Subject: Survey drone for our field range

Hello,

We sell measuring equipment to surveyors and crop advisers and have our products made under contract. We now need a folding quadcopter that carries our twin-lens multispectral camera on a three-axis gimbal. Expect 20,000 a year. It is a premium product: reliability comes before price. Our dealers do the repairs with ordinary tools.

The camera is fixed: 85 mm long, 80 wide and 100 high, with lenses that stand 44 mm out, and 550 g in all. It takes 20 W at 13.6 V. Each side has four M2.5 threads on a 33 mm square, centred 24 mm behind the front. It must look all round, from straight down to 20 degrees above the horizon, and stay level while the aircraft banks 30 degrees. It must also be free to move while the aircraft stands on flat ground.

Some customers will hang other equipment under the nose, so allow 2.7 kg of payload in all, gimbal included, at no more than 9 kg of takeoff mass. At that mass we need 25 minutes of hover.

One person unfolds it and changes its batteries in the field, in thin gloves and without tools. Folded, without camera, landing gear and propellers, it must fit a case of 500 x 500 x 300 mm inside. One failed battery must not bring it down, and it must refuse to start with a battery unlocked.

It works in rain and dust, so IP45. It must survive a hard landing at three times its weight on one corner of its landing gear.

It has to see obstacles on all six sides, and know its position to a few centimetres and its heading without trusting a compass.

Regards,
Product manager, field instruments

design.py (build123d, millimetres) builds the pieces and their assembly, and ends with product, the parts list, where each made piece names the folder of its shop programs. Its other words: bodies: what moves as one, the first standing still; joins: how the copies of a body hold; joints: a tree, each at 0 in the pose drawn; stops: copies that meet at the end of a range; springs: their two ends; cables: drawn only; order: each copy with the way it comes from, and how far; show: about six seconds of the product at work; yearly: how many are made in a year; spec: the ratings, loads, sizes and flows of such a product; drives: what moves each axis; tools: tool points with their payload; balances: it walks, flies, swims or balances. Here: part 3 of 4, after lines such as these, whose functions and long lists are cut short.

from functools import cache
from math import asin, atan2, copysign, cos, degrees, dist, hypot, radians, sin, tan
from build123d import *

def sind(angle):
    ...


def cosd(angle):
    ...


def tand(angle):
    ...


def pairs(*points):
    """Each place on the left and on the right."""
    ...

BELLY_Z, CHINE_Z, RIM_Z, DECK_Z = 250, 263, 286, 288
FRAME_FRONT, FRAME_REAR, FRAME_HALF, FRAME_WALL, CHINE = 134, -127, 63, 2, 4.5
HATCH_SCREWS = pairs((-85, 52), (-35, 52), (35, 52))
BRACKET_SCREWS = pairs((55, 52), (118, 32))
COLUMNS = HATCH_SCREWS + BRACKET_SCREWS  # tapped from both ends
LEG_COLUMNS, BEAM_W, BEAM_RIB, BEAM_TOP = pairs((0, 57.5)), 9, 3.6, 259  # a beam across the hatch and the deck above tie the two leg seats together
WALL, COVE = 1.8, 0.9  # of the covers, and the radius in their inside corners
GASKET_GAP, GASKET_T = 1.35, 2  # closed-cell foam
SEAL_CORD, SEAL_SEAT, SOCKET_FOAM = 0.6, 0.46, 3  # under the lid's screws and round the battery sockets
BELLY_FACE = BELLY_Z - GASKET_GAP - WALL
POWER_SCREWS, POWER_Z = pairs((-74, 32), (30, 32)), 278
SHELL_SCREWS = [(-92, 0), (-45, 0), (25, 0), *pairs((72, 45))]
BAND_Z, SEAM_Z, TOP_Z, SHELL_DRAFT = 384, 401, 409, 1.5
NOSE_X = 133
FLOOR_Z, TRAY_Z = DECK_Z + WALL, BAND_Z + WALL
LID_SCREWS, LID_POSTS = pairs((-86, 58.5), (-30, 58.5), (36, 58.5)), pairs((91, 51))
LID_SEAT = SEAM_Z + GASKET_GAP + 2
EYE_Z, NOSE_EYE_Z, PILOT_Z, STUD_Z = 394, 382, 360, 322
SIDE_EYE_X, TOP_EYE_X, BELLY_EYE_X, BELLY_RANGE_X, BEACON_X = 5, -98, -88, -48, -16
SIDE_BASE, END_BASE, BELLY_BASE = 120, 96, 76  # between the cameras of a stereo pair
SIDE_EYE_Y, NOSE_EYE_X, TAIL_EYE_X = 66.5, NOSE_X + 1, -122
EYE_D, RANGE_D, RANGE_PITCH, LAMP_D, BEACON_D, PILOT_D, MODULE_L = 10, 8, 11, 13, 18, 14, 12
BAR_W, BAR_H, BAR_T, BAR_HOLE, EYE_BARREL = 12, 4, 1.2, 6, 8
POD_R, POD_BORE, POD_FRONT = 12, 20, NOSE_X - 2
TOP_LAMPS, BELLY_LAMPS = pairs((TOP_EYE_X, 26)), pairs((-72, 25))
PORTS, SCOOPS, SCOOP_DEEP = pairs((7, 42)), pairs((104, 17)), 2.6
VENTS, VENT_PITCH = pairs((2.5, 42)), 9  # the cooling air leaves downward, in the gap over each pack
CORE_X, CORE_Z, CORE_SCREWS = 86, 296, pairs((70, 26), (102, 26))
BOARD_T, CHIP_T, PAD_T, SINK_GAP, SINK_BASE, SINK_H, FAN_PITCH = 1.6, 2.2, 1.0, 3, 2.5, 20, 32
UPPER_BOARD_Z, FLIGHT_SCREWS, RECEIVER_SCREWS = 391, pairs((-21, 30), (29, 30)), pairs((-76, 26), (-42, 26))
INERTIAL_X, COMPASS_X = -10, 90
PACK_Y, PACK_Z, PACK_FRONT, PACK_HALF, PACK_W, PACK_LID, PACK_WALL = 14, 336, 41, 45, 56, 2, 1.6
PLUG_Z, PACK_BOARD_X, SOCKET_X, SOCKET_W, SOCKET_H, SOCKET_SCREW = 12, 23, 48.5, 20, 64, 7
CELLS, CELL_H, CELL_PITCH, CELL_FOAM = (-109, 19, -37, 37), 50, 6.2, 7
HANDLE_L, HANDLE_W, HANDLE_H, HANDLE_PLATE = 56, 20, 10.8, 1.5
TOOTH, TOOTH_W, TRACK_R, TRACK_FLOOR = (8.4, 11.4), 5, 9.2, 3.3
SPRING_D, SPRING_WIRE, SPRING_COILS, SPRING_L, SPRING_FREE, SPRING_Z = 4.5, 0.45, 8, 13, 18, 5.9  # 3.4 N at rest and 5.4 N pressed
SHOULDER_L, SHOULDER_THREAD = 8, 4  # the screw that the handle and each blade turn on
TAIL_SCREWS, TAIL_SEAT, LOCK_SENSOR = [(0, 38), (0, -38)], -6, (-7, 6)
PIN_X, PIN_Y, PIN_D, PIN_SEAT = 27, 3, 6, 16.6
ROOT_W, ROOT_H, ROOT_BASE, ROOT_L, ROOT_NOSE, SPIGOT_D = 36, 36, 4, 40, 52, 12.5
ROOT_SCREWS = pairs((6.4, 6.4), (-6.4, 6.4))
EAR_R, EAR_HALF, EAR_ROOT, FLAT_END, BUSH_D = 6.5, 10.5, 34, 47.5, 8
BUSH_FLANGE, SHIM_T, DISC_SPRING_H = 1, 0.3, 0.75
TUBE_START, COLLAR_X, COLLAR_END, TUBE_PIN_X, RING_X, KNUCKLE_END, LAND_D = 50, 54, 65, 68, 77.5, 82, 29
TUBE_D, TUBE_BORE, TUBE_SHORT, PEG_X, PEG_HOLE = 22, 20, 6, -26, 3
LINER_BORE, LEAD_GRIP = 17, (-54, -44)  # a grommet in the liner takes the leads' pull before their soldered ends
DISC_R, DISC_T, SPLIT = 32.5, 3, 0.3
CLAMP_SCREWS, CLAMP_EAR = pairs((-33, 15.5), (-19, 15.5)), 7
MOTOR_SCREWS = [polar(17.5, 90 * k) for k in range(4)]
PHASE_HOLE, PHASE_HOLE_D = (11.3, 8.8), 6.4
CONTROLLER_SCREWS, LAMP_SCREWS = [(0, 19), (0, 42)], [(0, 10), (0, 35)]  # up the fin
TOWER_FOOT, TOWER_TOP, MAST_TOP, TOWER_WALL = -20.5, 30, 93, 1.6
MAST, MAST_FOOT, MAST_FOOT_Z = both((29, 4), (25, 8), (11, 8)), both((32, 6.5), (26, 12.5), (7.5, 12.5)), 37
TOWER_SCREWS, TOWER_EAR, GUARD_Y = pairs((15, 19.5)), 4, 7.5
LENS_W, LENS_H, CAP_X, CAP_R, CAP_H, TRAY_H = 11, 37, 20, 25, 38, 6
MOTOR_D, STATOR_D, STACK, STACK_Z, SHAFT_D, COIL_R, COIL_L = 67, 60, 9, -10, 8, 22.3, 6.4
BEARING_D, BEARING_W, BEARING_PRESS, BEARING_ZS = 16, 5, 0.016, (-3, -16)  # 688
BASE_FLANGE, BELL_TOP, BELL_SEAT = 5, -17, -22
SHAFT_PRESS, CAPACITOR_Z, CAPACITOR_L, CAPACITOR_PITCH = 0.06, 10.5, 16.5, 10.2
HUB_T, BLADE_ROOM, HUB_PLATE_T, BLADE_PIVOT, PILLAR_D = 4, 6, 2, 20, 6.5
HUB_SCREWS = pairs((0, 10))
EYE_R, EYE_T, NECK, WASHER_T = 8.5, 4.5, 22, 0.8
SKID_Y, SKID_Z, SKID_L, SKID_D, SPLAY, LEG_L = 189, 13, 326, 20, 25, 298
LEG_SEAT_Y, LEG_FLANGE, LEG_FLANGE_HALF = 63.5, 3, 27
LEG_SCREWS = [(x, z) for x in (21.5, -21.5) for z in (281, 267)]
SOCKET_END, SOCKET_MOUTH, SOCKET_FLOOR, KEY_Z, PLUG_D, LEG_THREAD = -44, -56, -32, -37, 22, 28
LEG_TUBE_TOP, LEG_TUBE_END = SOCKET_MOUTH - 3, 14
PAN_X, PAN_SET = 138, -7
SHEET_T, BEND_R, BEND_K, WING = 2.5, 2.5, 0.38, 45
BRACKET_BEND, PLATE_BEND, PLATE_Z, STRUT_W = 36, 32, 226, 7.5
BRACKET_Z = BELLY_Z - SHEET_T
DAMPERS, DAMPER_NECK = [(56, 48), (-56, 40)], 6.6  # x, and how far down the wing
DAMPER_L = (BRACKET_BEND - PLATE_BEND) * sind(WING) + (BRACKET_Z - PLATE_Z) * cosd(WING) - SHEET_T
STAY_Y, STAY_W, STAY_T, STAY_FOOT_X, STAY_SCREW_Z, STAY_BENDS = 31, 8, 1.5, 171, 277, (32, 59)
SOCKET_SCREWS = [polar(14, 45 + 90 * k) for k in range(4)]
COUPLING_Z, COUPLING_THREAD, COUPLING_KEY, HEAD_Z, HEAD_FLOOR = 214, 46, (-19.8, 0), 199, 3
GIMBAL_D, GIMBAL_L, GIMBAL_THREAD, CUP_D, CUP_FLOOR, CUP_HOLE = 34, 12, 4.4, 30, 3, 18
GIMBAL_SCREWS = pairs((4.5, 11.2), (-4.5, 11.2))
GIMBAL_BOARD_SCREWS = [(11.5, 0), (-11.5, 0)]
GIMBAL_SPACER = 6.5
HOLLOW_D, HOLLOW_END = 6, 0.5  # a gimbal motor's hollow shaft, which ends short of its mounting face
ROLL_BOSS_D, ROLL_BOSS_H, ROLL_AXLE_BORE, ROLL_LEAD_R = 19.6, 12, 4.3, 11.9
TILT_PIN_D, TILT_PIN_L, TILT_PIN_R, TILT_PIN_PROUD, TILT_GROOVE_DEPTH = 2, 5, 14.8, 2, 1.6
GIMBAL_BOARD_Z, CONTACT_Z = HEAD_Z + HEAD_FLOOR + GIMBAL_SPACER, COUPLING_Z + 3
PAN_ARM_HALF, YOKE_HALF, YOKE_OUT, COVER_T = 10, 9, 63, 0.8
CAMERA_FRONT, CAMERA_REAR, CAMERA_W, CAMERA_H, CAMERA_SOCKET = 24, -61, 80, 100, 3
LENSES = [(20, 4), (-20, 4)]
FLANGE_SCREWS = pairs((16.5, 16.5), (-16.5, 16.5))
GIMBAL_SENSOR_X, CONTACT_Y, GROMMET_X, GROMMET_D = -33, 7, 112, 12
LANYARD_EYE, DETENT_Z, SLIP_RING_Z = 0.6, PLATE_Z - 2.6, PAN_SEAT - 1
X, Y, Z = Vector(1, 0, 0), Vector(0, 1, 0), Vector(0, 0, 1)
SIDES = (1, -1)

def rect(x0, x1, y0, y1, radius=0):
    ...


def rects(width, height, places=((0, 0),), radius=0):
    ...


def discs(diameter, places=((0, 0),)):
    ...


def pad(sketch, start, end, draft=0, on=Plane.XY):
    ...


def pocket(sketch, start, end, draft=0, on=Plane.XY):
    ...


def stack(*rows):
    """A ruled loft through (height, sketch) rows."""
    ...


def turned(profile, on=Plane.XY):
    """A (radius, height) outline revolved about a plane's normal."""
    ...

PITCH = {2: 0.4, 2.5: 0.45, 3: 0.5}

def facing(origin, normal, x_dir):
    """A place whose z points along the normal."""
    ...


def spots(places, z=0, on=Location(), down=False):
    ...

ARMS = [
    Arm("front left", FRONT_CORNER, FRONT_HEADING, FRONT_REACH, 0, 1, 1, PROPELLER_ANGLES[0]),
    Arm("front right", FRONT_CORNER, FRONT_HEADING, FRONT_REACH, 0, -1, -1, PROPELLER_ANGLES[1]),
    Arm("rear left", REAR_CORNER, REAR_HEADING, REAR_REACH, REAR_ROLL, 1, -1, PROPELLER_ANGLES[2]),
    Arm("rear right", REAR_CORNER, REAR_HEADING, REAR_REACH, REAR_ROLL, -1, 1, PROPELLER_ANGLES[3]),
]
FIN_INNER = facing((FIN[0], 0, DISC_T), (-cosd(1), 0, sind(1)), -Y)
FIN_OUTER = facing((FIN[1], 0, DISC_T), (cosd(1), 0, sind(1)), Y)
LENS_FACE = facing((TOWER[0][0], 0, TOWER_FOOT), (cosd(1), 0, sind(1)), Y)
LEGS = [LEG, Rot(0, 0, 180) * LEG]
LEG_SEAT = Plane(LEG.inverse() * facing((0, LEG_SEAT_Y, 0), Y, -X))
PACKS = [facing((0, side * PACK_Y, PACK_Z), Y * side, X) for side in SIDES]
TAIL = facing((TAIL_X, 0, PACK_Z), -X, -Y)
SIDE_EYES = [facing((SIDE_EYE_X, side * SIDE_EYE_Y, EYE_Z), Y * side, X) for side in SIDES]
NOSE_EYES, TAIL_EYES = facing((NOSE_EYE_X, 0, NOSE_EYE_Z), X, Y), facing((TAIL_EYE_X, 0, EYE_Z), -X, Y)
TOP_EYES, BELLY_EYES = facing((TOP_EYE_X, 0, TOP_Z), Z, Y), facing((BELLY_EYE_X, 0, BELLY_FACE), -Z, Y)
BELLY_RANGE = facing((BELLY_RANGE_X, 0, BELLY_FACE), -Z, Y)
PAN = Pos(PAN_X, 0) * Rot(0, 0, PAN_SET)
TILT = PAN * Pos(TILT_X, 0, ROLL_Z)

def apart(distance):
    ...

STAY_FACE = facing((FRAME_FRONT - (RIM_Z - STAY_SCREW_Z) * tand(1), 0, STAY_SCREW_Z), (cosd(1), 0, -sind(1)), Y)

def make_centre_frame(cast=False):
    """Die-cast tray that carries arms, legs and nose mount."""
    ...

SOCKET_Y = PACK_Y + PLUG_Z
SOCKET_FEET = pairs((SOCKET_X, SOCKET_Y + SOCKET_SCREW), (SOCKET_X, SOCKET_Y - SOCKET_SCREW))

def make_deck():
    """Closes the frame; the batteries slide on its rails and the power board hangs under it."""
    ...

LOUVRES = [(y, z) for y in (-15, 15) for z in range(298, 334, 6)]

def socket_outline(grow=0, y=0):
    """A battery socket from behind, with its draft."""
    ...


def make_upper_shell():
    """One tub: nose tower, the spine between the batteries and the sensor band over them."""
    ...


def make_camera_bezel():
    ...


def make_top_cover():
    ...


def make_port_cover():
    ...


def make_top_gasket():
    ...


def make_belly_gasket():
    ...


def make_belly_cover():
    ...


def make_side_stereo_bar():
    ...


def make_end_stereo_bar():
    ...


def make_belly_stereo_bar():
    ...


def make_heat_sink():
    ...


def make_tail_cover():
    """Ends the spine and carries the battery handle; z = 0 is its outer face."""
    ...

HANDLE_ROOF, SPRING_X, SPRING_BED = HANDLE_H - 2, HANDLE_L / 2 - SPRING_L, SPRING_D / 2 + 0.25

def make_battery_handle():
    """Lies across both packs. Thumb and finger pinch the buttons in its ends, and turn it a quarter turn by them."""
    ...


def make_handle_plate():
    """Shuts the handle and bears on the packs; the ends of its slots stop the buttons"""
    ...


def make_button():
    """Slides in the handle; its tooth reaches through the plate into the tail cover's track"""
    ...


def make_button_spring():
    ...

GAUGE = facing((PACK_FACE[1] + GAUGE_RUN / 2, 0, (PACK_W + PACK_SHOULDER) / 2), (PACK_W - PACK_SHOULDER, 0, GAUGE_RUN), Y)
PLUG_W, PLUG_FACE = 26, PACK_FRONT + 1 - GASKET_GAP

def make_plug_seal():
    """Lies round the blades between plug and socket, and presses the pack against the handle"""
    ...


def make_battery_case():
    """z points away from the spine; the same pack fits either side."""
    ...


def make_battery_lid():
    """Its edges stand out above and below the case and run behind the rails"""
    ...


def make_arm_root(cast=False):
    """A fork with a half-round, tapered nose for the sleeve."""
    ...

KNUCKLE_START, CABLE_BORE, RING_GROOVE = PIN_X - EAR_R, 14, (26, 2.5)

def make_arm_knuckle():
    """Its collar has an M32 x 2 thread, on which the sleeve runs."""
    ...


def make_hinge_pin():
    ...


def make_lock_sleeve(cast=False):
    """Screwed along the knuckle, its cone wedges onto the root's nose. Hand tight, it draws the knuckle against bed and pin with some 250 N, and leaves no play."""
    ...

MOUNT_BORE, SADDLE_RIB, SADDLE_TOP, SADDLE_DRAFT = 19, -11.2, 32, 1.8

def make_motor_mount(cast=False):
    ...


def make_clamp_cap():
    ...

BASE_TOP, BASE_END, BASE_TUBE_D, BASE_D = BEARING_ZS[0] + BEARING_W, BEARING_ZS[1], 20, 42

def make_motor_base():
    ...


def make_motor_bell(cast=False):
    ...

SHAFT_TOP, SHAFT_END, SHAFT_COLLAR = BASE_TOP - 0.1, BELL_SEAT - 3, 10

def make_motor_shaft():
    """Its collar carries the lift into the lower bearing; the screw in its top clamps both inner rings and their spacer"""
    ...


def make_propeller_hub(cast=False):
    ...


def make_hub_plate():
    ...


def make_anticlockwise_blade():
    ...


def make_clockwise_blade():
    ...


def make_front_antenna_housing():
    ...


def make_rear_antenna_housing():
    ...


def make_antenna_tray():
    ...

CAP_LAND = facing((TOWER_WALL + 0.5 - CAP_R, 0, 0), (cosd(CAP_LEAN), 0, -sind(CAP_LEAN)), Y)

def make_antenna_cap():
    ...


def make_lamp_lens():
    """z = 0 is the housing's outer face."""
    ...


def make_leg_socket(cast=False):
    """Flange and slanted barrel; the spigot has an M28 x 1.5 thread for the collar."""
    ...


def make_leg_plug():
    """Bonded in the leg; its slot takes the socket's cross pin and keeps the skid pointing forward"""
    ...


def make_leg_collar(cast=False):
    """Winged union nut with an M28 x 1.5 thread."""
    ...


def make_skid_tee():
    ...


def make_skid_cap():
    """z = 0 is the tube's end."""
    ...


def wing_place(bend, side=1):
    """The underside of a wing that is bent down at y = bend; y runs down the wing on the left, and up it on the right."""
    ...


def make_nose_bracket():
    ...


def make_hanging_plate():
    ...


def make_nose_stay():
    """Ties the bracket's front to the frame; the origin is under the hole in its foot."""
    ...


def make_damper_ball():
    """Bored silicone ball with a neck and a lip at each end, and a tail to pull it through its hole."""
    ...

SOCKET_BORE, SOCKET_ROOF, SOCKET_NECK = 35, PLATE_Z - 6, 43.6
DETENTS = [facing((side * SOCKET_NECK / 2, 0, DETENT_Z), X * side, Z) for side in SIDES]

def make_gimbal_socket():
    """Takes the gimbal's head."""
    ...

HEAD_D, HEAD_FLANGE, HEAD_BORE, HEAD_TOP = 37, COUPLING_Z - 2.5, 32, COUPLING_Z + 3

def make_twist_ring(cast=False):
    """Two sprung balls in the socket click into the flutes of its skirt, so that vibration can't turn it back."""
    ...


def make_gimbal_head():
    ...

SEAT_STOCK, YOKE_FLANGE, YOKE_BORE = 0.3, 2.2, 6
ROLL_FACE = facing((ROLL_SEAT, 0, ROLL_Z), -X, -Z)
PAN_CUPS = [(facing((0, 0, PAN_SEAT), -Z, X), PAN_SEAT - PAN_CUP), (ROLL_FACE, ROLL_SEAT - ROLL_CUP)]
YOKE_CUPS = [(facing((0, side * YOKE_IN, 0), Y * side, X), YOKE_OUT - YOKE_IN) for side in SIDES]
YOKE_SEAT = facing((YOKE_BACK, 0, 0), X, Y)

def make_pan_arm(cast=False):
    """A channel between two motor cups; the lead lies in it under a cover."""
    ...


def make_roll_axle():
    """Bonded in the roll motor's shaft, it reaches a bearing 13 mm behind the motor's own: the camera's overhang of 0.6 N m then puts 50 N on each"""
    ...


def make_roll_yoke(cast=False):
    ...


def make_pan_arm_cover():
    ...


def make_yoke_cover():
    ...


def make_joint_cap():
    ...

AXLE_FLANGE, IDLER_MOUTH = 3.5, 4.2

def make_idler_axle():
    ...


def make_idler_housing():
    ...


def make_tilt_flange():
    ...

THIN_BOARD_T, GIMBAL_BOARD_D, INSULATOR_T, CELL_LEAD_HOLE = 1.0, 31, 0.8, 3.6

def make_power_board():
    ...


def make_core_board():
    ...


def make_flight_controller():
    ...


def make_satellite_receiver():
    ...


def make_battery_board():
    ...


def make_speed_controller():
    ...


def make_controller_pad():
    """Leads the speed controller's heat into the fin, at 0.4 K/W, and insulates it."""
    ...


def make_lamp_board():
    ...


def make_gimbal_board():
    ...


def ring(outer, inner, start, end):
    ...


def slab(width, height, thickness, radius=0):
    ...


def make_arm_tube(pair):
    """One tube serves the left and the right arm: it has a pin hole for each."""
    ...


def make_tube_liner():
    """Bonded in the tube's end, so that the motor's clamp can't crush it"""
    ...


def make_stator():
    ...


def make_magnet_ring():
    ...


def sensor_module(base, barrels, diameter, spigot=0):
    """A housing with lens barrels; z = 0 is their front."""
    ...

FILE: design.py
def make_lamp(diameter, proud):
    """A lamp with a domed lens and a flange; z = 0 is the cover's outer face."""
    r = diameter / 2
    with BuildPart() as lamp:
        add(turned([(0, -WALL - 3), (r + 1.5, -WALL - 3), (r + 1.5, -WALL), (r, -WALL), (r, proud / 2), (0.6 * r, proud), (0, proud)]))
    return lamp.part


FAN_SCREWS = pairs(*[(x, FAN_PITCH / 2) for x, _ in apart(FAN_PITCH)])


def make_fan_frame():
    with BuildPart() as frame:
        pad(rects(40, 40, radius=3) - discs(37.6) - discs(3.4, FAN_SCREWS), 0, 10)
        pad(discs(20) + rects(39, 3) + rects(3, 39), 0, 1.8)
    return frame.part


def make_fan_rotor():
    with BuildPart() as rotor:
        pad(discs(20), 1.8, 9.5)
        with Locations(*[Rot(0, 0, 360 / 7 * k) * Pos(13.5, 0, 5.8) * Rot(38, 0, 0) for k in range(7)]):
            Box(9, 8.5, 0.8)
    return rotor.part


def make_cell_stack():
    """Twelve pouches lie flat on one another between two foam pads, which carry them and give them 12 mm to swell."""
    rear, front, low, high = CELLS
    with BuildPart() as cells:
        pad(rect(rear + 1, front - 1, low + 1, high - 1), PACK_LID, PACK_LID + CELL_H - 1)
        for k in range(12):
            pad(rect(rear, front, low + CELL_PITCH * k, low + CELL_PITCH * (k + 1) - 0.4), PACK_LID, PACK_LID + CELL_H)
    return cells.part


BLADE_CONTACTS, CONTACT_L = [(y, PLUG_Z) for y in (-9, -3, 3, 9)], 10


def make_battery_plug():
    """The pack's half: its live, sprung contacts lie at the bottom of four funnelled slots."""
    with BuildPart() as plug:
        pad(rects(PLUG_W, 12, [(0, PLUG_Z)]), PACK_BOARD_X + BOARD_T, PLUG_FACE, on=Plane.YZ)
        pocket(rects(1.8, 8.6, BLADE_CONTACTS), PLUG_FACE, PLUG_FACE - CONTACT_L, on=Plane.YZ)
        pocket(rects(3.2, 10, BLADE_CONTACTS), PLUG_FACE, PLUG_FACE - 1.5, 30, Plane.YZ)
    return plug.part


def make_battery_socket():
    """Stands on the deck; the origin is the middle of its foot. Its blades are dead while the bay is empty."""
    high, mouth = PACK_Z - DECK_Z, PACK_FRONT + 1 - SOCKET_X
    with BuildPart() as socket:
        pad(socket_outline(), mouth, -mouth, on=Plane.YZ)
        blades = rects(8, 1.2, [(0, high + y) for y, _ in BLADE_CONTACTS])
        pad(blades, mouth, mouth + 1 - CONTACT_L, on=Plane.YZ)
        pad(blades, mouth + 1 - CONTACT_L, mouth - CONTACT_L, 20, Plane.YZ)
        pocket(discs(2.5, pairs((0, SOCKET_SCREW))), 0, 7.5)
    return socket.part


def make_socket_seal():
    """Foam tape over a battery socket's sides and top, where it passes through the shell."""
    start = PACK_FRONT + 2 - SOCKET_X
    with BuildPart() as seal:
        pad(socket_outline(SOCKET_FOAM) - socket_outline(), start, start + 12, on=Plane.YZ)
    return seal.part


def make_keypad():
    with BuildPart() as keypad:
        pad(rects(60, 12, radius=2), 0, 0.5)
        pad(discs(8, [(21, 0)]), 0.5, 1.3, 30)
        pad(rects(3, 4.5, [(x, 0) for x in (6, -2, -10, -18)], 0.8), 0.5, 1)
    return keypad.part


def make_gimbal_stator():
    """Windings, driver and encoder; z = 0 is its mounting face."""
    with BuildPart() as stator:
        pad(discs(GIMBAL_D) - discs(10.06), 0, 6.7)
        pocket(discs(2, GIMBAL_SCREWS), 0, GIMBAL_THREAD)
    return stator.part


def make_gimbal_rotor():
    with BuildPart() as rotor:
        add(turned([(HOLLOW_D / 2, HOLLOW_END), (5, HOLLOW_END), (5, 7), (GIMBAL_D / 2, 7), (GIMBAL_D / 2, GIMBAL_L), (HOLLOW_D / 2, GIMBAL_L)]))
        pocket(discs(2, GIMBAL_SCREWS), GIMBAL_L, GIMBAL_L - GIMBAL_THREAD)
    return rotor.part


def make_slip_ring_case():
    """Bonded in the pan motor's hollow shaft."""
    with BuildPart() as case:
        pad(discs(5.9), SLIP_RING_Z, HEAD_Z + 1)
        pocket(discs(3.96), SLIP_RING_Z + 2, HEAD_Z + 1)
    return case.part


def make_slip_ring_core():
    """Its stem is held in the gimbal board."""
    with BuildPart() as core:
        pad(discs(3.9), SLIP_RING_Z + 2, GIMBAL_BOARD_Z + THIN_BOARD_T)
    return core.part


def make_ball_plunger():
    """z = 0 is the underside of its collar."""
    with BuildPart() as plunger:
        add(turned([(0, -4), (1.7, -4), (2, -3.6), (2, 0), (2.3, 0), (2.3, 1), (0, 1)]))
        with Locations((0, 0, 0.3)):
            Sphere(1.5)
    return plunger.part


LANYARD_ENDS = [(SOCKET_SCREWS[k], (x - PAN_X, y)) for k, (x, y) in zip((0, 3), BRACKET_SCREWS[2:])]


def make_lanyard():
    """A slack wire rope with a crimped eye at each end, which catches the gimbal if the dampers tear"""
    span, rise = dist(*LANYARD_ENDS[0]), BRACKET_Z - PLATE_Z - SHEET_T
    with BuildPart() as lanyard:
        with BuildLine() as rope:
            Spline((7, 0, 1), (span - 7, 0, rise - 1), tangents=(X, X), tangent_scalars=(2.2, 2.2))
        with BuildSketch(Plane(rope.line @ 0, z_dir=X)):
            Circle(0.5)
        sweep()
        for end in (Location(), Pos(span, 0, rise) * Rot(0, 180, 0)):
            pad(discs(6.4) - discs(2.7), 0, LANYARD_EYE, on=Plane(end))
            pad(rects(2, 2, [(0, 1)], 0.6), 2.7, 7.5, on=Plane(end * Plane.YZ.location))
    return lanyard.part

def make_camera():
    w, h = CAMERA_W / 2, CAMERA_H / 2
    with BuildPart() as camera:
        add(Plane.YZ.location * stack((CAMERA_REAR, rects(2 * w - 14, 2 * h - 26, radius=5)), (CAMERA_REAR + 10, rects(2 * w, 2 * h, radius=5)),
                                      (CAMERA_FRONT - 2, rects(2 * w, 2 * h, radius=5)), (CAMERA_FRONT, rects(2 * w - 4, 2 * h - 4, radius=3))))
        for x in (CAMERA_REAR + 12, CAMERA_FRONT - 4):  # seams of the case
            pocket(rects(99, 120) - rects(2 * w - 1, 2 * h - 1, radius=4.5), x, x + 0.6, on=Plane.YZ)
        pocket(discs(25.4, LENSES), CAMERA_FRONT, CAMERA_FRONT - 5, on=Plane.YZ)  # C-mounts
        for width, height, z in ((13, 6, 18), (15, 5, 4), (12, 1.6, -10)):  # USB, HDMI, memory card
            pocket(rects(width, height, [(0, z)]), CAMERA_REAR, CAMERA_REAR + 6, on=Plane.YZ)
        pocket(rects(6, 3), w, w - CAMERA_SOCKET, on=Plane.XZ)  # socket for supply, CAN and video, on the tilt axis
        pocket(rects(2, 40, [(x, 0) for x in (8, 12, 16)]), -h, 1 - h)  # vents
        for side in SIDES:
            pocket(discs(2.5, FLANGE_SCREWS), side * w, side * (w - 5), on=Plane.XZ)
    return camera.part


def make_camera_lens():
    rings = [p for z in (9, 20, 31, 36) for p in ((15.3, z - 0.6), (14.4, z - 0.4), (14.4, z + 0.4), (15.3, z + 0.6))]
    with BuildPart() as lens:
        add(turned([(0, -4), (12.7, -4), (12.7, 0), (14.4, 0), (14.4, 3), (15.3, 3.5), *rings, (16, 37.5), (16, 43), (15.3, 44), (13.5, 44), (12, 40), (7, 41.2), (0, 41.6)]))
        for z in (14, 25):  # lock screws of iris and focus
            pad(discs(3.5, [(0, z)]), -15, -19, on=Plane.XZ)
    return lens.part


# head diameter, head height and key of standard screws
HEADS = {"ISO4762 M2": (3.8, 2, 1.5), "ISO4762 M2.5": (4.5, 2.5, 2), "ISO4762 M3": (5.5, 3, 2.5), "ISO7380 M2.5": (4.7, 1.4, 1.5), "ISO7380 M3": (5.7, 1.65, 2),
         "ISO10642 M2": (4.48, 1.24, 1.3), "TAPPING 2.2": (4.2, 1.8, 0), "TAPPING 2.9": (5.5, 2.4, 0)}


@cache
def make_screw(name):
    kind, length = name.split("x")[0], float(name.split("x")[1])
    r, (head, high, key) = float(kind.split()[1].lstrip("M")) / 2, HEADS[kind]
    if kind.startswith("ISO10642"):
        crown = [(r, -high), (head / 2, 0)]
    elif kind.startswith("ISO4762"):
        crown = [(r, 0), (head / 2, 0), (head / 2, 0.9 * high), (0.46 * head, high)]
    else:
        crown = [(r, 0), (head / 2, 0), (head / 2, (0.2 if key else 0.55) * high), (0.4 * head, 0.75 * high), (0.26 * head, high)]
    top = crown[-1][1]
    with BuildPart() as screw:
        add(turned([(0, -length), (0.75 * r if key else 0.2 * r, -length), (r, (0.25 if key else 1.6) * r - length), *crown, (0, top)]))
        with BuildSketch(Plane.XY.offset(top)):
            RegularPolygon(key / 2, 6, major_radius=False) if key else add(rects(0.5 * head, 0.6) + rects(0.6, 0.5 * head))
        extrude(amount=-0.6 * high, mode=Mode.SUBTRACT)
    return screw.part


def make_shoulder_screw():
    """z = 0 is the shoulder's end."""
    with BuildPart() as screw:
        add(turned([(0, -SHOULDER_THREAD), (1.5, -SHOULDER_THREAD), (1.5, 0), (2, 0), (2, SHOULDER_L), (3.5, SHOULDER_L), (3.5, SHOULDER_L + 2.6), (3.1, SHOULDER_L + 3), (0, SHOULDER_L + 3)]))
        with BuildSketch(Plane.XY.offset(SHOULDER_L + 3)):
            RegularPolygon(1, 6, major_radius=False)
        extrude(amount=-1.5, mode=Mode.SUBTRACT)
    return screw.part


def make_dowel(diameter, length):
    with BuildPart() as dowel:
        pad(discs(diameter), 0, length)
        chamfer(dowel.edges().filter_by(GeomType.CIRCLE), diameter / 10)
    return dowel.part


def make_spring_pin(diameter, length):
    """As it sits in its hole; free, it is a tenth larger."""
    with BuildPart() as pin:
        pad(discs(diameter) - discs(0.6 * diameter) - rect(-0.15, 0.15, 0, diameter), 0, length)
    return pin.part


def make_o_ring(bore, cord):
    with BuildPart() as o_ring:
        Torus((bore + cord) / 2, cord / 2)
    return o_ring.part


def make_grommet():
    """Split, so that it closes round the leads once their plugs are through the hole."""
    r, bore = GROMMET_D / 2, 2.1
    with BuildPart() as grommet:
        add(turned([(bore, -1.5), (r + 1, -1.5), (r + 1.6, 0), (r, 0), (r, FRAME_WALL), (r + 1.6, FRAME_WALL), (r + 1, FRAME_WALL + 1.5), (bore, FRAME_WALL + 1.5)]))
    return grommet.part


def make_arm_grommet():
    """Lines the frame's hole and the root's."""
    return ring(SPIGOT_D + 0.5, 7, -7, -2.5) + ring(8.7, 7, -2.5, ROOT_BASE + 1)


# ======== Places of the copies


def each_arm(places):
    return [place for arm in ARMS for place in places(arm)]


def eyes(place, base):
    return spots(apart(base), on=place)


def upright(places, z):
    return spots(places, z)


def hanging(places, z, on=Location()):
    return spots(places, z, on, down=True)


ALONG_X = Plane.YZ.location
MOUNT = Pos(PAN_X, 0)
GASKET_BITE = (GASKET_T - GASKET_GAP) / 2
LOUVRE_Z = (LOUVRES[0][1] + LOUVRES[-1][1]) / 2
LOUVRE_BACK = facing((NOSE_X - WALL - (SEAM_Z - LOUVRE_Z) * tand(SHELL_DRAFT), 0, LOUVRE_Z), (-cosd(SHELL_DRAFT), 0, sind(SHELL_DRAFT)), Y)
CAPACITOR = facing((SADDLE_RIB + (SADDLE_TOP - CAPACITOR_Z) * tand(SADDLE_DRAFT), 0, CAPACITOR_Z), (cosd(SADDLE_DRAFT), 0, sind(SADDLE_DRAFT)), -Y)
CHIP_Z = CORE_Z + BOARD_T
SINK_Z = CHIP_Z + SINK_GAP
HUB_PLATE_Z = BELL_SEAT - HUB_T - BLADE_ROOM - HUB_PLATE_T
HANDLE = TAIL * Pos(0, 0, 0.1)
BUTTON_PLACES = [HANDLE * Rot(0, 0, turn) for turn in (0, 180)]
TRAY = Pos(CAP_X, 0, TOWER_TOP)
SKIDS = [leg * Pos(0, 0, -LEG_L) for leg in LEGS]
END_EYES = [NOSE_EYES, TAIL_EYES, TOP_EYES]
STEREO_EYES = [eye for places, base in ((SIDE_EYES, SIDE_BASE), (END_EYES, END_BASE), ([BELLY_EYES], BELLY_BASE)) for place in places for eye in eyes(place, base)]
BEHIND = Pos(0, 0, -MODULE_L - BAR_T)
DAMPER_PLACES = [MOUNT * Pos(0, 0, BRACKET_Z) * wing_place(BRACKET_BEND, side) * Pos(x, side * s, -DAMPER_L / 2) for x, s in DAMPERS for side in SIDES]
# The link antennas stand clear above the speed controllers: in the front masts and in the rear caps
MAST_LEAN = degrees(atan2(MAST_FOOT[1][1] - MAST[1][1], MAST_TOP - TOWER_WALL - MAST_FOOT_Z))
IN_MAST = facing((18.5, MAST_FOOT[1][1] - TOWER_WALL, MAST_FOOT_Z), (0, -cosd(MAST_LEAN), -sind(MAST_LEAN)), X) * Pos(0, 36)
IN_CAP = TRAY * Pos(0, 0, TRAY_H) * CAP_LAND * Pos(0, 20)
LINK_ANTENNAS, ANTENNA_L = [arm.tip * place for arm, place in zip(ARMS, (IN_MAST, IN_MAST, IN_CAP, IN_CAP))], 30
CAMERA_SIDES = [TILT * facing((0, side * CAMERA_W / 2, 0), Y * side, X) for side in SIDES]
IDLER = CAMERA_SIDES[0] * Pos(0, 0, SHEET_T)
FLIP = Rot(180, 0, 0)
EARS = each_arm(lambda arm: [arm.pin * Pos(0, 0, EAR_HALF), arm.pin * FLIP * Pos(0, 0, EAR_HALF)])
LANYARDS = [MOUNT * facing((*low, PLATE_Z + SHEET_T), Z, Vector(high) - Vector(low)) for low, high in LANYARD_ENDS]
CUPS = [(PAN * place, depth) for place, depth in PAN_CUPS] + [(TILT * place, depth) for place, depth in YOKE_CUPS]
BEARINGS = [*each_arm(lambda arm: [arm.motor * Pos(0, 0, z) for z in BEARING_ZS]), IDLER * Pos(0, 0, IDLER_MOUTH), PAN * ROLL_FACE * Pos(0, 0, ROLL_BOSS_H - BEARING_W)]
GIMBAL_MOTORS = [MOUNT * Pos(0, 0, HEAD_Z) * FLIP, CUPS[1][0] * FLIP, CUPS[3][0] * FLIP]

SCREWS = {
    "Root screw": "ISO4762 M3x10", "Leg socket screw": "ISO7380 M3x8", "Deck screw": "ISO7380 M2.5x8", "Nose screw": "ISO7380 M2.5x10", "Belly screw": "ISO7380 M2.5x8",
    "Power board screw": "TAPPING 2.9x9.5", "Battery socket screw": "ISO7380 M2.5x8", "Shell screw": "TAPPING 2.9x9.5", "Heat sink screw": "TAPPING 2.9x13",
    "Fan screw": "ISO4762 M3x16", "Upper board screw": "TAPPING 2.2x6.5", "Top cover screw": "TAPPING 2.2x9.5", "Tail screw": "TAPPING 2.9x9.5",
    "Hinge screw": "ISO7380 M3x6", "Clamp screw": "ISO4762 M2.5x12", "Motor screw": "ISO4762 M3x8", "Shaft screw": "ISO7380 M3x6", "Controller screw": "ISO4762 M2x5",
    "Lamp screw": "ISO4762 M2x3", "Housing screw": "ISO4762 M2x8", "Hub screw": "ISO4762 M3x16", "Bracket screw": "ISO7380 M2.5x8", "Stay screw": "ISO7380 M2.5x4",
    "Gimbal socket screw": "ISO7380 M2.5x8", "Gimbal screw": "ISO4762 M2x6", "Gimbal board screw": "ISO4762 M2x10", "Flange screw": "ISO10642 M2x6",
    "Camera screw": "ISO7380 M2.5x6", "Axle screw": "ISO7380 M3x6",
}


def screws(name, places):
    return [place * make_screw(SCREWS[name]) for place in places]


def copies(piece, places):
    return [place * piece for place in places]


if __name__ == "__main__":
    assembly = Compound(children=[
        Location() * make_centre_frame(),  # Centre frame-1
        Location() * make_deck(),  # Deck-1
        Location() * make_upper_shell(),  # Upper shell-1
        Location() * make_top_cover(),  # Top cover-1
        Location() * make_belly_cover(),  # Belly cover-1
        Pos(0, 0, SEAM_Z - GASKET_BITE) * make_top_gasket(),  # Top gasket-1
        Pos(0, 0, BELLY_Z - GASKET_GAP - GASKET_BITE) * make_belly_gasket(),  # Belly gasket-1
        *copies(make_grommet(), [Pos(GROMMET_X, 0, BELLY_Z), MOUNT * Pos(0, 0, PLATE_Z + (SHEET_T - FRAME_WALL) / 2)]),  # Grommet
        *copies(make_arm_grommet(), [arm.root * ALONG_X for arm in ARMS]),  # Arm grommet
        *copies(make_port_cover(), upright(PORTS, TOP_Z)),  # Port cover
        *copies(slab(58, 15, 0.3, 2), upright(VENTS, TRAY_Z)),  # Vent mesh
        *copies(make_camera_bezel(), eyes(NOSE_EYES * Pos(0, 0, POD_FRONT - NOSE_EYE_X), END_BASE)),  # Camera bezel
        *screws("Deck screw", upright(COLUMNS[:-2] + LEG_COLUMNS, DECK_Z)),  # Deck screw
        *screws("Nose screw", upright(COLUMNS[-2:], FLOOR_Z)),  # Nose screw
        *screws("Shell screw", upright(SHELL_SCREWS, FLOOR_Z)),  # Shell screw
        *screws("Top cover screw", upright(LID_SCREWS + LID_POSTS, LID_SEAT)),  # Top cover screw
        *copies(make_o_ring(2.4, SEAL_CORD), upright(LID_SCREWS + LID_POSTS, LID_SEAT - SEAL_SEAT / 2)),  # Screw seal
        LOUVRE_BACK * slab(60, 38, 0.3, 2),  # Louvre mesh-1
        *screws("Belly screw", hanging(HATCH_SCREWS, BELLY_FACE)),  # Belly screw

        Pos(0, 0, POWER_Z) * FLIP * make_power_board(),  # Power board-1
        *screws("Power board screw", hanging(POWER_SCREWS, POWER_Z - BOARD_T)),  # Power board screw
        *copies(make_battery_socket(), upright(pairs((SOCKET_X, SOCKET_Y)), DECK_Z)),  # Battery socket
        *copies(make_socket_seal(), upright(pairs((SOCKET_X, SOCKET_Y)), DECK_Z)),  # Socket seal
        *copies(make_plug_seal(), [Pos(x, y, PACK_Z) * ALONG_X for x, y in pairs((PLUG_FACE - GASKET_BITE, SOCKET_Y))]),  # Plug seal
        *screws("Battery socket screw", hanging(SOCKET_FEET, RIM_Z)),  # Battery socket screw
        Pos(0, 0, CORE_Z) * make_core_board(),  # Core board-1
        Pos(CORE_X, 0, CHIP_Z) * slab(23, 23, CHIP_T),  # Processor-1
        Pos(CORE_X, 0, SINK_Z - PAD_T) * slab(21, 21, PAD_T),  # Thermal pad-1
        *copies(ring(6, 3.2, 0, SINK_GAP), upright(CORE_SCREWS, CHIP_Z)),  # Heat sink spacer
        Pos(CORE_X, 0, SINK_Z) * make_heat_sink(),  # Heat sink-1
        *screws("Heat sink screw", upright(CORE_SCREWS, SINK_Z + SINK_BASE)),  # Heat sink screw
        Pos(CORE_X, 0, SINK_Z + SINK_H) * make_fan_frame(),  # Fan frame-1
        Pos(CORE_X, 0, SINK_Z + SINK_H) * make_fan_rotor(),  # Fan rotor-1
        *screws("Fan screw", spots(FAN_SCREWS, SINK_Z + SINK_H + 10, Pos(CORE_X, 0))),  # Fan screw
        Pos(0, 0, UPPER_BOARD_Z) * make_flight_controller(),  # Flight controller-1
        Pos(0, 0, UPPER_BOARD_Z) * make_satellite_receiver(),  # Satellite receiver-1
        *screws("Upper board screw", upright(FLIGHT_SCREWS + RECEIVER_SCREWS, UPPER_BOARD_Z + BOARD_T)),  # Upper board screw
        Pos(INERTIAL_X, 0, FLOOR_Z) * slab(36, 16, 4),  # Inertial pad-1
        Pos(INERTIAL_X, 0, FLOOR_Z + 4) * slab(36, 16, 16, 2),  # Inertial module-1
        Pos(COMPASS_X, 0, TOP_Z - WALL) * FLIP * slab(14, 14, 3, 1),  # Compass module-1

        *copies(make_side_stereo_bar(), [place * BEHIND for place in SIDE_EYES]),  # Side stereo bar
        *copies(make_end_stereo_bar(), [place * BEHIND for place in END_EYES]),  # End stereo bar
        BELLY_EYES * BEHIND * make_belly_stereo_bar(),  # Belly stereo bar-1
        *copies(sensor_module(rects(12, 12), [(0, 0)], EYE_BARREL, BAR_HOLE - 0.06), STEREO_EYES),  # Stereo camera
        *copies(ring(EYE_D + 1.2, EYE_BARREL, -4.6, -0.6), STEREO_EYES),  # Camera seal
        *copies(sensor_module(rects(22, 10), apart(RANGE_PITCH), RANGE_D), [*SIDE_EYES, *END_EYES, BELLY_RANGE]),  # Range sensor
        Pos(0, 0, PILOT_Z - NOSE_EYE_Z) * NOSE_EYES * sensor_module(rects(19, 19), [(0, 0)], PILOT_D),  # Pilot camera-1
        *copies(make_lamp(LAMP_D, 0.6), upright(TOP_LAMPS, TOP_Z) + hanging(BELLY_LAMPS, BELLY_FACE)),  # Auxiliary lamp
        *copies(make_lamp(BEACON_D, 4), upright([(BEACON_X, 0)], TOP_Z) + hanging([(BEACON_X, 0)], BELLY_FACE)),  # Beacon

        TAIL * make_tail_cover(),  # Tail cover-1
        *screws("Tail screw", spots(TAIL_SCREWS, TAIL_SEAT + 2, TAIL)),  # Tail screw
        TAIL * ring(4, 3, -6, 0),  # Handle insert-1
        HANDLE * make_battery_handle(),  # Battery handle-1
        HANDLE * make_handle_plate(),  # Handle plate-1
        TAIL * make_shoulder_screw(),  # Handle screw-1
        HANDLE * Pos(*LOCK_SENSOR, HANDLE_PLATE + 0.2) * make_dowel(4, 2),  # Handle magnet-1
        TAIL * Pos(*LOCK_SENSOR, -TRACK_FLOOR) * FLIP * slab(5, 8, 3),  # Handle sensor-1
        *copies(make_button(), BUTTON_PLACES),  # Button
        *copies(make_button_spring(), [place * Pos(SPRING_X, 0, SPRING_Z) * ALONG_X for place in BUTTON_PLACES]),  # Button spring
        *copies(make_battery_case(), PACKS),  # Battery case
        *copies(make_battery_lid(), PACKS),  # Battery lid
        *copies(make_cell_stack(), PACKS),  # Cell stack
        *copies(slab(120, 42, CELL_FOAM), [pack * facing((sum(CELLS[:2]) / 2, side * CELLS[3], PACK_LID + 24), Y * side, X) for pack in PACKS for side in SIDES]),  # Cell pad
        *copies(make_battery_board(), [pack * Pos(PACK_BOARD_X, 0) * ALONG_X for pack in PACKS]),  # Battery board
        *copies(make_battery_plug(), PACKS),  # Battery plug
        *copies(make_keypad(), [pack * GAUGE for pack in PACKS]),  # Battery keypad

        *copies(make_arm_root(), [arm.root for arm in ARMS]),  # Arm root
        *screws("Root screw", each_arm(lambda arm: spots(ROOT_SCREWS, ROOT_BASE, arm.root * ALONG_X))),  # Root screw
        *copies(make_arm_knuckle(), [arm.root for arm in ARMS]),  # Arm knuckle
        *copies(ring(BUSH_D, PIN_D, -4, 0) + ring(12, PIN_D, 0, BUSH_FLANGE), EARS),  # Hinge bush
        *copies(ring(12, 6.1, 0, SHIM_T), [ear * Pos(0, 0, BUSH_FLANGE) for ear in EARS]),  # Friction washer
        *copies(ring(12, 6.2, 0, DISC_SPRING_H), [ear * Pos(0, 0, BUSH_FLANGE + SHIM_T) for ear in EARS]),  # Hinge spring washer
        *copies(make_hinge_pin(), [arm.pin * Pos(0, 0, PIN_SEAT) for arm in ARMS]),  # Hinge pin
        *copies(ring(9, 3.2, 0, WASHER_T), [arm.pin * FLIP * Pos(0, 0, PIN_SEAT) for arm in ARMS]),  # Hinge washer
        *screws("Hinge screw", [arm.pin * FLIP * Pos(0, 0, PIN_SEAT + WASHER_T) for arm in ARMS]),  # Hinge screw
        *copies(make_o_ring(RING_GROOVE[0], 2), [arm.root * Pos(RING_X, 0) * ALONG_X for arm in ARMS]),  # Friction ring
        *copies(make_lock_sleeve(), [arm.root for arm in ARMS]),  # Lock sleeve
        *copies(make_spring_pin(PEG_HOLE, 4), [arm.root * Pos(TUBE_PIN_X, 0, TUBE_BORE / 2 - 0.2) for arm in ARMS]),  # Tube pin
        *copies(make_arm_tube(ARMS[:2]), [arm.tip for arm in ARMS[:2]]),  # Front arm tube
        *copies(make_arm_tube(ARMS[2:]), [arm.tip for arm in ARMS[2:]]),  # Rear arm tube
        *copies(make_tube_liner(), [arm.tip for arm in ARMS]),  # Tube liner
        *copies(ring(LINER_BORE + 0.5, 6.4, *LEAD_GRIP), [arm.tip * ALONG_X for arm in ARMS]),  # Tube grommet
        *copies(make_motor_mount(), [arm.motor for arm in ARMS]),  # Motor mount
        *copies(make_clamp_cap(), [arm.tip for arm in ARMS]),  # Clamp cap
        *screws("Clamp screw", each_arm(lambda arm: spots(CLAMP_SCREWS, CLAMP_EAR, arm.tip))),  # Clamp screw
        *copies(make_controller_pad(), [arm.motor * FIN_INNER for arm in ARMS]),  # Controller pad
        *copies(make_speed_controller(), [arm.motor * FIN_INNER * Pos(0, 0, INSULATOR_T) for arm in ARMS]),  # Speed controller
        *screws("Controller screw", each_arm(lambda arm: spots(CONTROLLER_SCREWS, INSULATOR_T + BOARD_T, arm.motor * FIN_INNER))),  # Controller screw
        *copies(make_dowel(10, CAPACITOR_L), each_arm(lambda arm: spots(apart(CAPACITOR_PITCH), on=arm.motor * CAPACITOR))),  # Bus capacitor
        *copies(make_lamp_board(), [arm.motor * FIN_OUTER for arm in ARMS]),  # Lamp board
        *screws("Lamp screw", each_arm(lambda arm: spots(LAMP_SCREWS, THIN_BOARD_T, arm.motor * FIN_OUTER))),  # Lamp screw
        *copies(make_front_antenna_housing(), [arm.tip for arm in ARMS[:2]]),  # Front antenna housing
        *copies(make_rear_antenna_housing(), [arm.tip for arm in ARMS[2:]]),  # Rear antenna housing
        *screws("Housing screw", each_arm(lambda arm: spots(TOWER_SCREWS, TOWER_FOOT + TOWER_EAR, arm.tip))),  # Housing screw
        *copies(make_lamp_lens(), [arm.tip * LENS_FACE for arm in ARMS[:2]]),  # Front lamp lens
        *copies(make_lamp_lens(), [arm.tip * LENS_FACE for arm in ARMS[2:]]),  # Rear lamp lens
        *copies(slab(6, ANTENNA_L, 0.4), LINK_ANTENNAS),  # Link antenna
        *copies(make_antenna_tray(), [arm.tip * TRAY for arm in ARMS[2:]]),  # Antenna tray
        *copies(make_dowel(38, 26), [arm.tip * TRAY * Pos(0, 0, TRAY_H - 1.8) for arm in ARMS[2:]]),  # Satellite antenna
        *copies(make_antenna_cap(), [arm.tip * TRAY * Pos(0, 0, TRAY_H) for arm in ARMS[2:]]),  # Antenna cap

        *copies(make_motor_base(), [arm.motor for arm in ARMS]),  # Motor base
        *screws("Motor screw", each_arm(lambda arm: spots(MOTOR_SCREWS, DISC_T, arm.motor))),  # Motor screw
        *copies(ring(PHASE_HOLE_D + 0.5, 5, 0, DISC_T), [arm.motor * Pos(*PHASE_HOLE) for arm in ARMS]),  # Phase grommet
        *copies(make_stator(), [arm.motor for arm in ARMS]),  # Stator
        *copies(ring(BEARING_D, 10.66, 0, BEARING_W), BEARINGS),  # Bearing outer ring
        *copies(ring(10.6, SHAFT_D, 0, BEARING_W), BEARINGS),  # Bearing inner ring
        *copies(ring(SHAFT_COLLAR, SHAFT_D + 0.06, BEARING_ZS[1] + BEARING_W, BEARING_ZS[0]), [arm.rotor for arm in ARMS]),  # Bearing spacer
        *copies(make_magnet_ring(), [arm.rotor for arm in ARMS]),  # Magnet ring
        *copies(make_motor_bell(), [arm.rotor for arm in ARMS]),  # Motor bell
        *copies(make_motor_shaft(), [arm.rotor for arm in ARMS]),  # Motor shaft
        *copies(ring(9, 3.2, 0, WASHER_T), [arm.rotor * Pos(0, 0, BASE_TOP) for arm in ARMS] + [IDLER * Pos(0, 0, IDLER_MOUTH + BEARING_W)]),  # Shaft washer
        *screws("Shaft screw", [arm.rotor * Pos(0, 0, BASE_TOP + WASHER_T) for arm in ARMS]),  # Shaft screw
        *copies(make_propeller_hub(), [arm.rotor * Pos(0, 0, BELL_SEAT) for arm in ARMS]),  # Propeller hub
        *copies(make_hub_plate(), [arm.rotor * Pos(0, 0, HUB_PLATE_Z) for arm in ARMS]),  # Hub plate
        *screws("Hub screw", each_arm(lambda arm: hanging(HUB_SCREWS, HUB_PLATE_Z, arm.rotor))),  # Hub screw
        *copies(make_clockwise_blade(), each_arm(lambda arm: arm.blades * (arm.hand > 0))),  # Clockwise blade
        *copies(make_anticlockwise_blade(), each_arm(lambda arm: arm.blades * (arm.hand < 0))),  # Anticlockwise blade
        *copies(ring(9, 4.3, 0, WASHER_T), each_arm(lambda arm: [blade * Pos(0, 0, EYE_T / 2) for blade in arm.blades])),  # Blade washer
        *copies(ring(9, 4.3, 0, BLADE_ROOM - WASHER_T - EYE_T), each_arm(lambda arm: [blade * FLIP * Pos(0, 0, EYE_T / 2) for blade in arm.blades])),  # Wave washer
        *copies(make_shoulder_screw(), each_arm(lambda arm: [blade * Pos(0, 0, EYE_T / 2 + WASHER_T) * FLIP for blade in arm.blades])),  # Blade screw

        *copies(make_leg_socket(), LEGS),  # Leg socket
        *screws("Leg socket screw", [place for leg in LEGS for place in spots(LEG_SCREWS, LEG_FLANGE, leg * LEG_SEAT.location)]),  # Leg socket screw
        *copies(make_spring_pin(3, 30), [leg * Pos(-15, 0, KEY_Z) * ALONG_X for leg in LEGS]),  # Leg key
        *copies(make_leg_plug(), LEGS),  # Leg plug
        *copies(make_leg_collar(), LEGS),  # Leg collar
        *copies(ring(TUBE_D, TUBE_BORE, LEG_TUBE_END - LEG_L, LEG_TUBE_TOP), LEGS),  # Leg tube
        *copies(make_skid_tee(), SKIDS),  # Skid tee
        *copies(ring(SKID_D, SKID_D - 2, 3 - SKID_L / 2, SKID_L / 2 - 3), [skid * ALONG_X for skid in SKIDS]),  # Skid tube
        *copies(make_skid_cap(), [skid * facing(X * side * (SKID_L / 2 - 3), X * side, Y) for skid in SKIDS for side in SIDES]),  # Skid cap

        MOUNT * Pos(0, 0, BRACKET_Z) * make_nose_bracket(),  # Nose bracket-1
        *screws("Bracket screw", hanging(BRACKET_SCREWS[:2], BRACKET_Z) + hanging(BRACKET_SCREWS[2:], BRACKET_Z - LANYARD_EYE)),  # Bracket screw
        *copies(make_nose_stay(), upright(pairs((STAY_FOOT_X, STAY_Y)), BELLY_Z)),  # Nose stay
        *screws("Stay screw", upright(pairs((STAY_FOOT_X, STAY_Y)), BELLY_Z + STAY_T) + spots(apart(2 * STAY_Y), STAY_T, STAY_FACE)),  # Stay screw
        *copies(make_damper_ball(), DAMPER_PLACES),  # Damper ball
        MOUNT * Pos(0, 0, PLATE_Z) * make_hanging_plate(),  # Hanging plate-1
        MOUNT * make_gimbal_socket(),  # Gimbal socket-1

        *screws("Gimbal socket screw", spots(SOCKET_SCREWS[1:3], PLATE_Z + SHEET_T, MOUNT) + [place * Pos(0, 0, LANYARD_EYE) for place in LANYARDS]),  # Gimbal socket screw
        *copies(make_lanyard(), LANYARDS),  # Safety lanyard
        *copies(make_ball_plunger(), [MOUNT * place for place in DETENTS]),  # Ring detent
        MOUNT * Pos(0, CONTACT_Y - 3.5, CONTACT_Z) * slab(22, 12, SOCKET_ROOF - CONTACT_Z),  # Socket contacts-1
        MOUNT * Pos(0, CONTACT_Y, GIMBAL_BOARD_Z + THIN_BOARD_T) * slab(20, 3, CONTACT_Z - GIMBAL_BOARD_Z - THIN_BOARD_T),  # Head contacts-1
        MOUNT * make_twist_ring(),  # Twist ring-1
        MOUNT * make_gimbal_head(),  # Gimbal head-1
        MOUNT * Pos(*COUPLING_KEY, HEAD_FLANGE) * make_spring_pin(2, 5),  # Head key-1
        MOUNT * Pos(0, 0, GIMBAL_BOARD_Z) * make_gimbal_board(),  # Gimbal board-1
        *copies(ring(4, 2.2, 0, GIMBAL_SPACER), spots(GIMBAL_BOARD_SCREWS, HEAD_Z + HEAD_FLOOR, MOUNT)),  # Gimbal board spacer
        *screws("Gimbal board screw", spots(GIMBAL_BOARD_SCREWS, GIMBAL_BOARD_Z + THIN_BOARD_T, MOUNT)),  # Gimbal board screw
        *copies(make_gimbal_stator(), GIMBAL_MOTORS),  # Gimbal stator
        *copies(make_gimbal_rotor(), [PAN * Pos(0, 0, HEAD_Z) * FLIP, TILT * YOKE_SEAT * Pos(0, 0, -GIMBAL_L), GIMBAL_MOTORS[2]]),  # Gimbal rotor
        PAN * make_slip_ring_case(),  # Slip ring case-1
        MOUNT * make_slip_ring_core(),  # Slip ring core-1
        PAN * make_pan_arm(),  # Pan arm-1
        PAN * Plane.XZ.location * Pos(0, 0, -PAN_ARM_HALF - COVER_T) * make_pan_arm_cover(),  # Pan arm cover-1
        PAN * ROLL_FACE * make_roll_axle(),  # Roll axle-1
        TILT * make_roll_yoke(),  # Roll yoke-1
        TILT * YOKE_SEAT * ring(YOKE_BORE + 0.3, 4.8, 0, 2.5),  # Yoke grommet-1
        TILT * Pos(0, 0, YOKE_HALF) * make_yoke_cover(),  # Yoke cover-1
        CUPS[3][0] * ring(CUP_HOLE + 0.3, 16, 0, CUP_FLOOR),  # Cup grommet-1
        *copies(make_joint_cap(), [place * Pos(0, 0, depth) for place, depth in CUPS]),  # Joint cap
        *screws("Gimbal screw", [*spots(GIMBAL_SCREWS, HEAD_Z + HEAD_FLOOR, MOUNT), *[screw for place, _ in CUPS for screw in spots(GIMBAL_SCREWS, CUP_FLOOR, place)],
                                 *spots(GIMBAL_SCREWS, YOKE_FLANGE, TILT * YOKE_SEAT)]),  # Gimbal screw
        IDLER * make_idler_axle(),  # Idler axle-1
        IDLER * Pos(TILT_PIN_R, 0, AXLE_FLANGE + TILT_PIN_PROUD - TILT_PIN_L) * Rot(0, 0, 90) * make_spring_pin(TILT_PIN_D, TILT_PIN_L),  # Tilt stop pin-1
        IDLER * make_idler_housing(),  # Idler housing-1
        *screws("Axle screw", [IDLER * Pos(0, 0, IDLER_MOUTH + BEARING_W + WASHER_T)]),  # Axle screw
        *copies(make_tilt_flange(), CAMERA_SIDES),  # Tilt flange
        *screws("Flange screw", [screw for side in CAMERA_SIDES for screw in hanging(GIMBAL_SCREWS, 0, side)]),  # Flange screw
        *screws("Camera screw", [screw for side in CAMERA_SIDES for screw in spots(FLANGE_SCREWS, SHEET_T, side)]),  # Camera screw
        TILT * make_camera(),  # Camera-1
        *copies(make_camera_lens(), spots(LENSES, CAMERA_FRONT, TILT * ALONG_X)),  # Camera lens
        CAMERA_SIDES[1] * Pos(GIMBAL_SENSOR_X, 0) * slab(16, 16, 3, 2),  # Gimbal sensor-1
    ])


# ======== The product


def numbered(piece, *numbers):
    return [f"{piece}-{n}" for n in numbers]


def every(piece, count):
    return numbered(piece, *range(1, count + 1))


def share(piece, n, each):
    """The copies that belong to the nth arm, leg or motor."""
    return numbered(piece, *range((n - 1) * each + 1, n * each + 1))


def arm_piece(piece, n):
    return f"Front {piece}-{n}" if n <= 2 else f"Rear {piece}-{n - 2}"


def blades_of(n):
    hand = ARMS[n - 1].hand
    return share("Clockwise blade" if hand > 0 else "Anticlockwise blade", sum(arm.hand == hand for arm in ARMS[:n]), 2)


def made(names, material, finish):
    return {name: {"folder": name.lower().replace(" ", "_"), "material": material, "finish": finish} for name in names}


def bought(name, material, finish, grams, **more):
    return {"bought": name, "material": material, "finish": finish, "grams": grams, **more}


def thread(d, start, end, pitch=None, male=False):
    return {"male": male, "d": d, "pitch": pitch or PITCH[d], "from": start, "to": end}


def screw_lock(name):
    """Machine screws come coated. Adhesive would crack polycarbonate, so those that pass through it have a fused nylon patch to DIN 267-28."""
    if name in ("Nose screw", "Belly screw", "Housing screw"):
        return " with nylon patch"
    return " with thread-locking patch" * SCREWS[name].startswith("ISO")


GREY, BLACK, GREY_PAINT, BLACK_PAINT, ANODISED, CARBON = "#55565b plastic", "#1e1e22 plastic", "#505156 paint", "#1e1e22 paint", "black anodised", "#202024 plastic"
ROTOR_MOTOR = "frameless brushless outrunner motor 6009, 24 slots, 28 poles, 130 KV, 52.8 V 16 A"
GIMBAL_MOTOR = "brushless gimbal servo motor 34 x 12, hollow shaft 6, two bearings, magnetic encoder and CAN driver, 13.6 V, 0.06 N m at 0.4 A, peak 0.12 N m at 0.8 A"
FAN, SLIP_RING = "sealed ball-bearing fan 40 x 10, 5 V 0.8 W", "capsule slip ring 5.9 x 14, 12 ways of 1 A, one pair for 100 Mbit/s"
CONTACTS, POWER_CONNECTOR = "spring-pin connector pair, 10 ways of 2 A", "blade battery connector pair, 4 ways, 60 V 60 A"
SHOULDER_SCREW = bought("shoulder screw 4 x 8, M3 x 4, stainless, with thread-locking patch", "stainless steel 304", "blackened steel", 1.8,
                        threads=[thread(3, (0, 0, 0), (0, 0, -SHOULDER_THREAD), male=True)])

pieces = {
    **made(["Centre frame", "Arm root", "Leg socket", "Pan arm", "Roll yoke"], "aluminium A380", GREY_PAINT),
    **made(["Motor mount", "Clamp cap", "Motor bell", "Propeller hub"], "aluminium A380", BLACK_PAINT),
    **made(["Upper shell", "Top cover", "Belly cover", "Tail cover", "Camera bezel", "Joint cap"], "PC-ABS", GREY),
    **made(["Battery case", "Battery lid"], "PC-ABS V0", "#3c3d42 plastic"),
    **made(["Deck", "Leg collar"], "PA6-GF30", GREY),
    **made(["Lock sleeve", "Battery handle", "Handle plate", "Skid tee", "Twist ring"], "PA6-GF30", "#2a2a2f plastic"),
    **made(["Button"], "acetal (POM)", GREY),
    **made(["Clockwise blade", "Anticlockwise blade"], "PA6-GF30", "#2a2a2f plastic"),
    **made(["Front antenna housing", "Rear antenna housing", "Antenna tray", "Antenna cap"], "PC", "#2a2a2f plastic"),
    **made(["Pan arm cover", "Yoke cover"], "PC", GREY),
    **made(["Controller pad"], "silicone", "grey rubber"),  # ceramic-filled, glass-reinforced sheet of 3 W/m K
    "Front lamp lens": {"folder": "lamp_lens", "material": "PC", "finish": "#d9545c plastic"},
    "Rear lamp lens": {"folder": "lamp_lens", "material": "PC", "finish": "#aab0b4 plastic"},
    **made(["Top gasket", "Belly gasket", "Plug seal"], "foam", "black rubber"),
    **made(["Damper ball"], "silicone", "black rubber"),
    **made(["Skid cap", "Port cover"], "rubber EPDM", "black rubber"),
    **made(["Arm knuckle", "Motor base", "Leg plug", "Gimbal socket", "Gimbal head", "Idler axle", "Idler housing"], "aluminium 6061-T6", ANODISED),
    **made(["Heat sink", "Side stereo bar", "End stereo bar", "Belly stereo bar"], "aluminium 6063-T6", "aluminium"),
    **made(["Hub plate", "Nose bracket", "Hanging plate", "Nose stay", "Tilt flange"], "aluminium 5052-H32", ANODISED),
    **made(["Hinge pin", "Button spring"], "stainless steel 304", "stainless steel"),
    **made(["Roll axle"], "stainless steel 303", "stainless steel"),
    **made(["Motor shaft"], "stainless steel 420", "stainless steel"),
    **made(["Power board", "Core board", "Flight controller", "Satellite receiver", "Battery board", "Speed controller", "Lamp board", "Gimbal board"], "FR4", "green plastic"),
    **{name: {"bought": size + " stainless" + screw_lock(name), "finish": "blackened steel"} for name, size in SCREWS.items()},
    "Blade screw": SHOULDER_SCREW, "Handle screw": SHOULDER_SCREW,
    "Blade washer": {"bought": "NYLON M4"}, "Handle insert": {"bought": "INSERT M3x6"}, "Handle magnet": {"bought": "MAGNET 4x2"},
    "Tube pin": bought("slotted spring pin ISO 8752 3 x 4, stainless", "stainless spring steel 301", "blackened steel", 0.15),
    "Leg key": bought("slotted spring pin ISO 8752 3 x 30, stainless", "stainless spring steel 301", "blackened steel", 1),
    "Head key": bought("slotted spring pin ISO 8752 2 x 5, stainless", "stainless spring steel 301", "blackened steel", 0.08),
    "Tilt stop pin": bought("slotted spring pin ISO 8752 2 x 5, stainless", "stainless spring steel 301", "blackened steel", 0.08),
    "Friction ring": {"bought": "ORING 25x2"},  # greased, and squeezed by a seventh
    "Friction washer": bought("shim washer DIN 988 6 x 12 x 0.3, stainless", "stainless spring steel 301", "blackened steel", 0.2),
    "Hinge spring washer": bought("disc spring washer 12 x 6.2 x 0.6, free height 0.95, 2200 N/mm", "stainless spring steel 301", "blackened steel", 0.4),
    "Bearing outer ring": {"bought": "BEARING 688"}, "Bearing inner ring": {"bought": "BEARING 688"},  # 2RS, with a seal on each side
    "Wave washer": bought("light wave spring washer 4.3 x 9 x 0.15, free height 1.2, 20 N/mm", "stainless spring steel 301", "blackened steel", 0.06),
    "Hinge washer": bought("large washer ISO7093 M3, 9 x 0.8, stainless", "stainless steel 304", "blackened steel", 0.35),
    "Shaft washer": bought("large washer ISO7093 M3, 9 x 0.8, zinc steel", "steel", "zinc steel", 0.35),
    "Hinge bush": bought("flanged plain bush 6 x 8 x 5, flange 12, plastic", "acetal (POM)", BLACK, 0.2),
    "Heat sink spacer": bought("round spacer M3 x 3, bore 3.2, outside 6, nylon", "PA6", "white plastic", 0.07),
    "Gimbal board spacer": bought("round spacer M2 x 6.5, bore 2.2, outside 4, nylon", "PA6", "white plastic", 0.05),
    "Front arm tube": bought("carbon fibre tube 22 x 20 x 297, three 3 mm holes", "carbon fibre", CARBON, 30),
    "Rear arm tube": bought("carbon fibre tube 22 x 20 x 259, three 3 mm holes", "carbon fibre", CARBON, 26),
    "Tube liner": bought("carbon fibre tube 19.9 x 17 x 48, one 3.5 mm hole", "carbon fibre", CARBON, 6),
    "Leg tube": bought("carbon fibre tube 22 x 20 x 225", "carbon fibre", CARBON, 23),
    "Skid tube": bought("carbon fibre tube 20 x 18 x 320", "carbon fibre", CARBON, 30),
    "Stator": bought(ROTOR_MOTOR, "copper on silicon steel", "copper", 105),
    "Magnet ring": bought(ROTOR_MOTOR, "steel with neodymium magnets", BLACK_PAINT, 55),
    "Gimbal stator": bought(GIMBAL_MOTOR, "aluminium and copper", GREY_PAINT, 32, threads=[thread(2, (x, y, 0), (x, y, GIMBAL_THREAD)) for x, y in GIMBAL_SCREWS]),
    "Gimbal rotor": bought(GIMBAL_MOTOR, "aluminium and steel", GREY_PAINT, 20, threads=[thread(2, (x, y, GIMBAL_L), (x, y, GIMBAL_L - GIMBAL_THREAD)) for x, y in GIMBAL_SCREWS]),
    "Camera": bought("twin multispectral camera 85 x 80 x 100, 13.6 V 20 W", "aluminium", "#2a2a2f paint", 430, threads=[
        *[thread(2.5, (x, side * CAMERA_W / 2, z), (x, side * (CAMERA_W / 2 - 5), z)) for x, z in FLANGE_SCREWS for side in SIDES],
        *[thread(25.4, (CAMERA_FRONT, y, z), (CAMERA_FRONT - 5, y, z), 0.794) for y, z in LENSES]]),
    "Camera lens": bought("C-mount lens 25 mm f/4", "aluminium and glass", ANODISED, 60, threads=[thread(25.4, (0, 0, 0), (0, 0, -4), 0.794, male=True)]),
    "Gimbal sensor": bought("inertial sensor module 16 x 16, CAN", "ABS", BLACK, 2),
    "Socket contacts": bought(CONTACTS, "PBT and gold-plated brass", BLACK, 1), "Head contacts": bought(CONTACTS + ", mating half", "PBT and gold-plated brass", BLACK, 1),
    "Cell stack": bought("lithium polymer cell stack 12S, 5935 mAh, 46.2 V, 274 Wh, with heater foil and thermistor", "lithium polymer cells", "aluminium", 1200),
    "Battery plug": bought(POWER_CONNECTOR + ", female half with recessed contacts", "PBT and gold-plated copper", BLACK, 12),
    "Battery socket": bought(POWER_CONNECTOR + ", upright male half", "PBT and gold-plated copper", BLACK, 26,
                             threads=[thread(2.5, (x, y, 0), (x, y, 7.5)) for x, y in pairs((0, SOCKET_SCREW))]),
    "Cell pad": bought("adhesive flame-retardant foam pad 120 x 42 x 7", "foam", "black rubber", 3.5),
    "Battery keypad": bought("membrane keypad 60 x 12, one key and four LEDs", "PET", "#2a2a2f plastic", 1),
    "Processor": bought("vision and radio processor module 23 x 23, 5 V 8 W", "silicon and laminate", BLACK, 4),
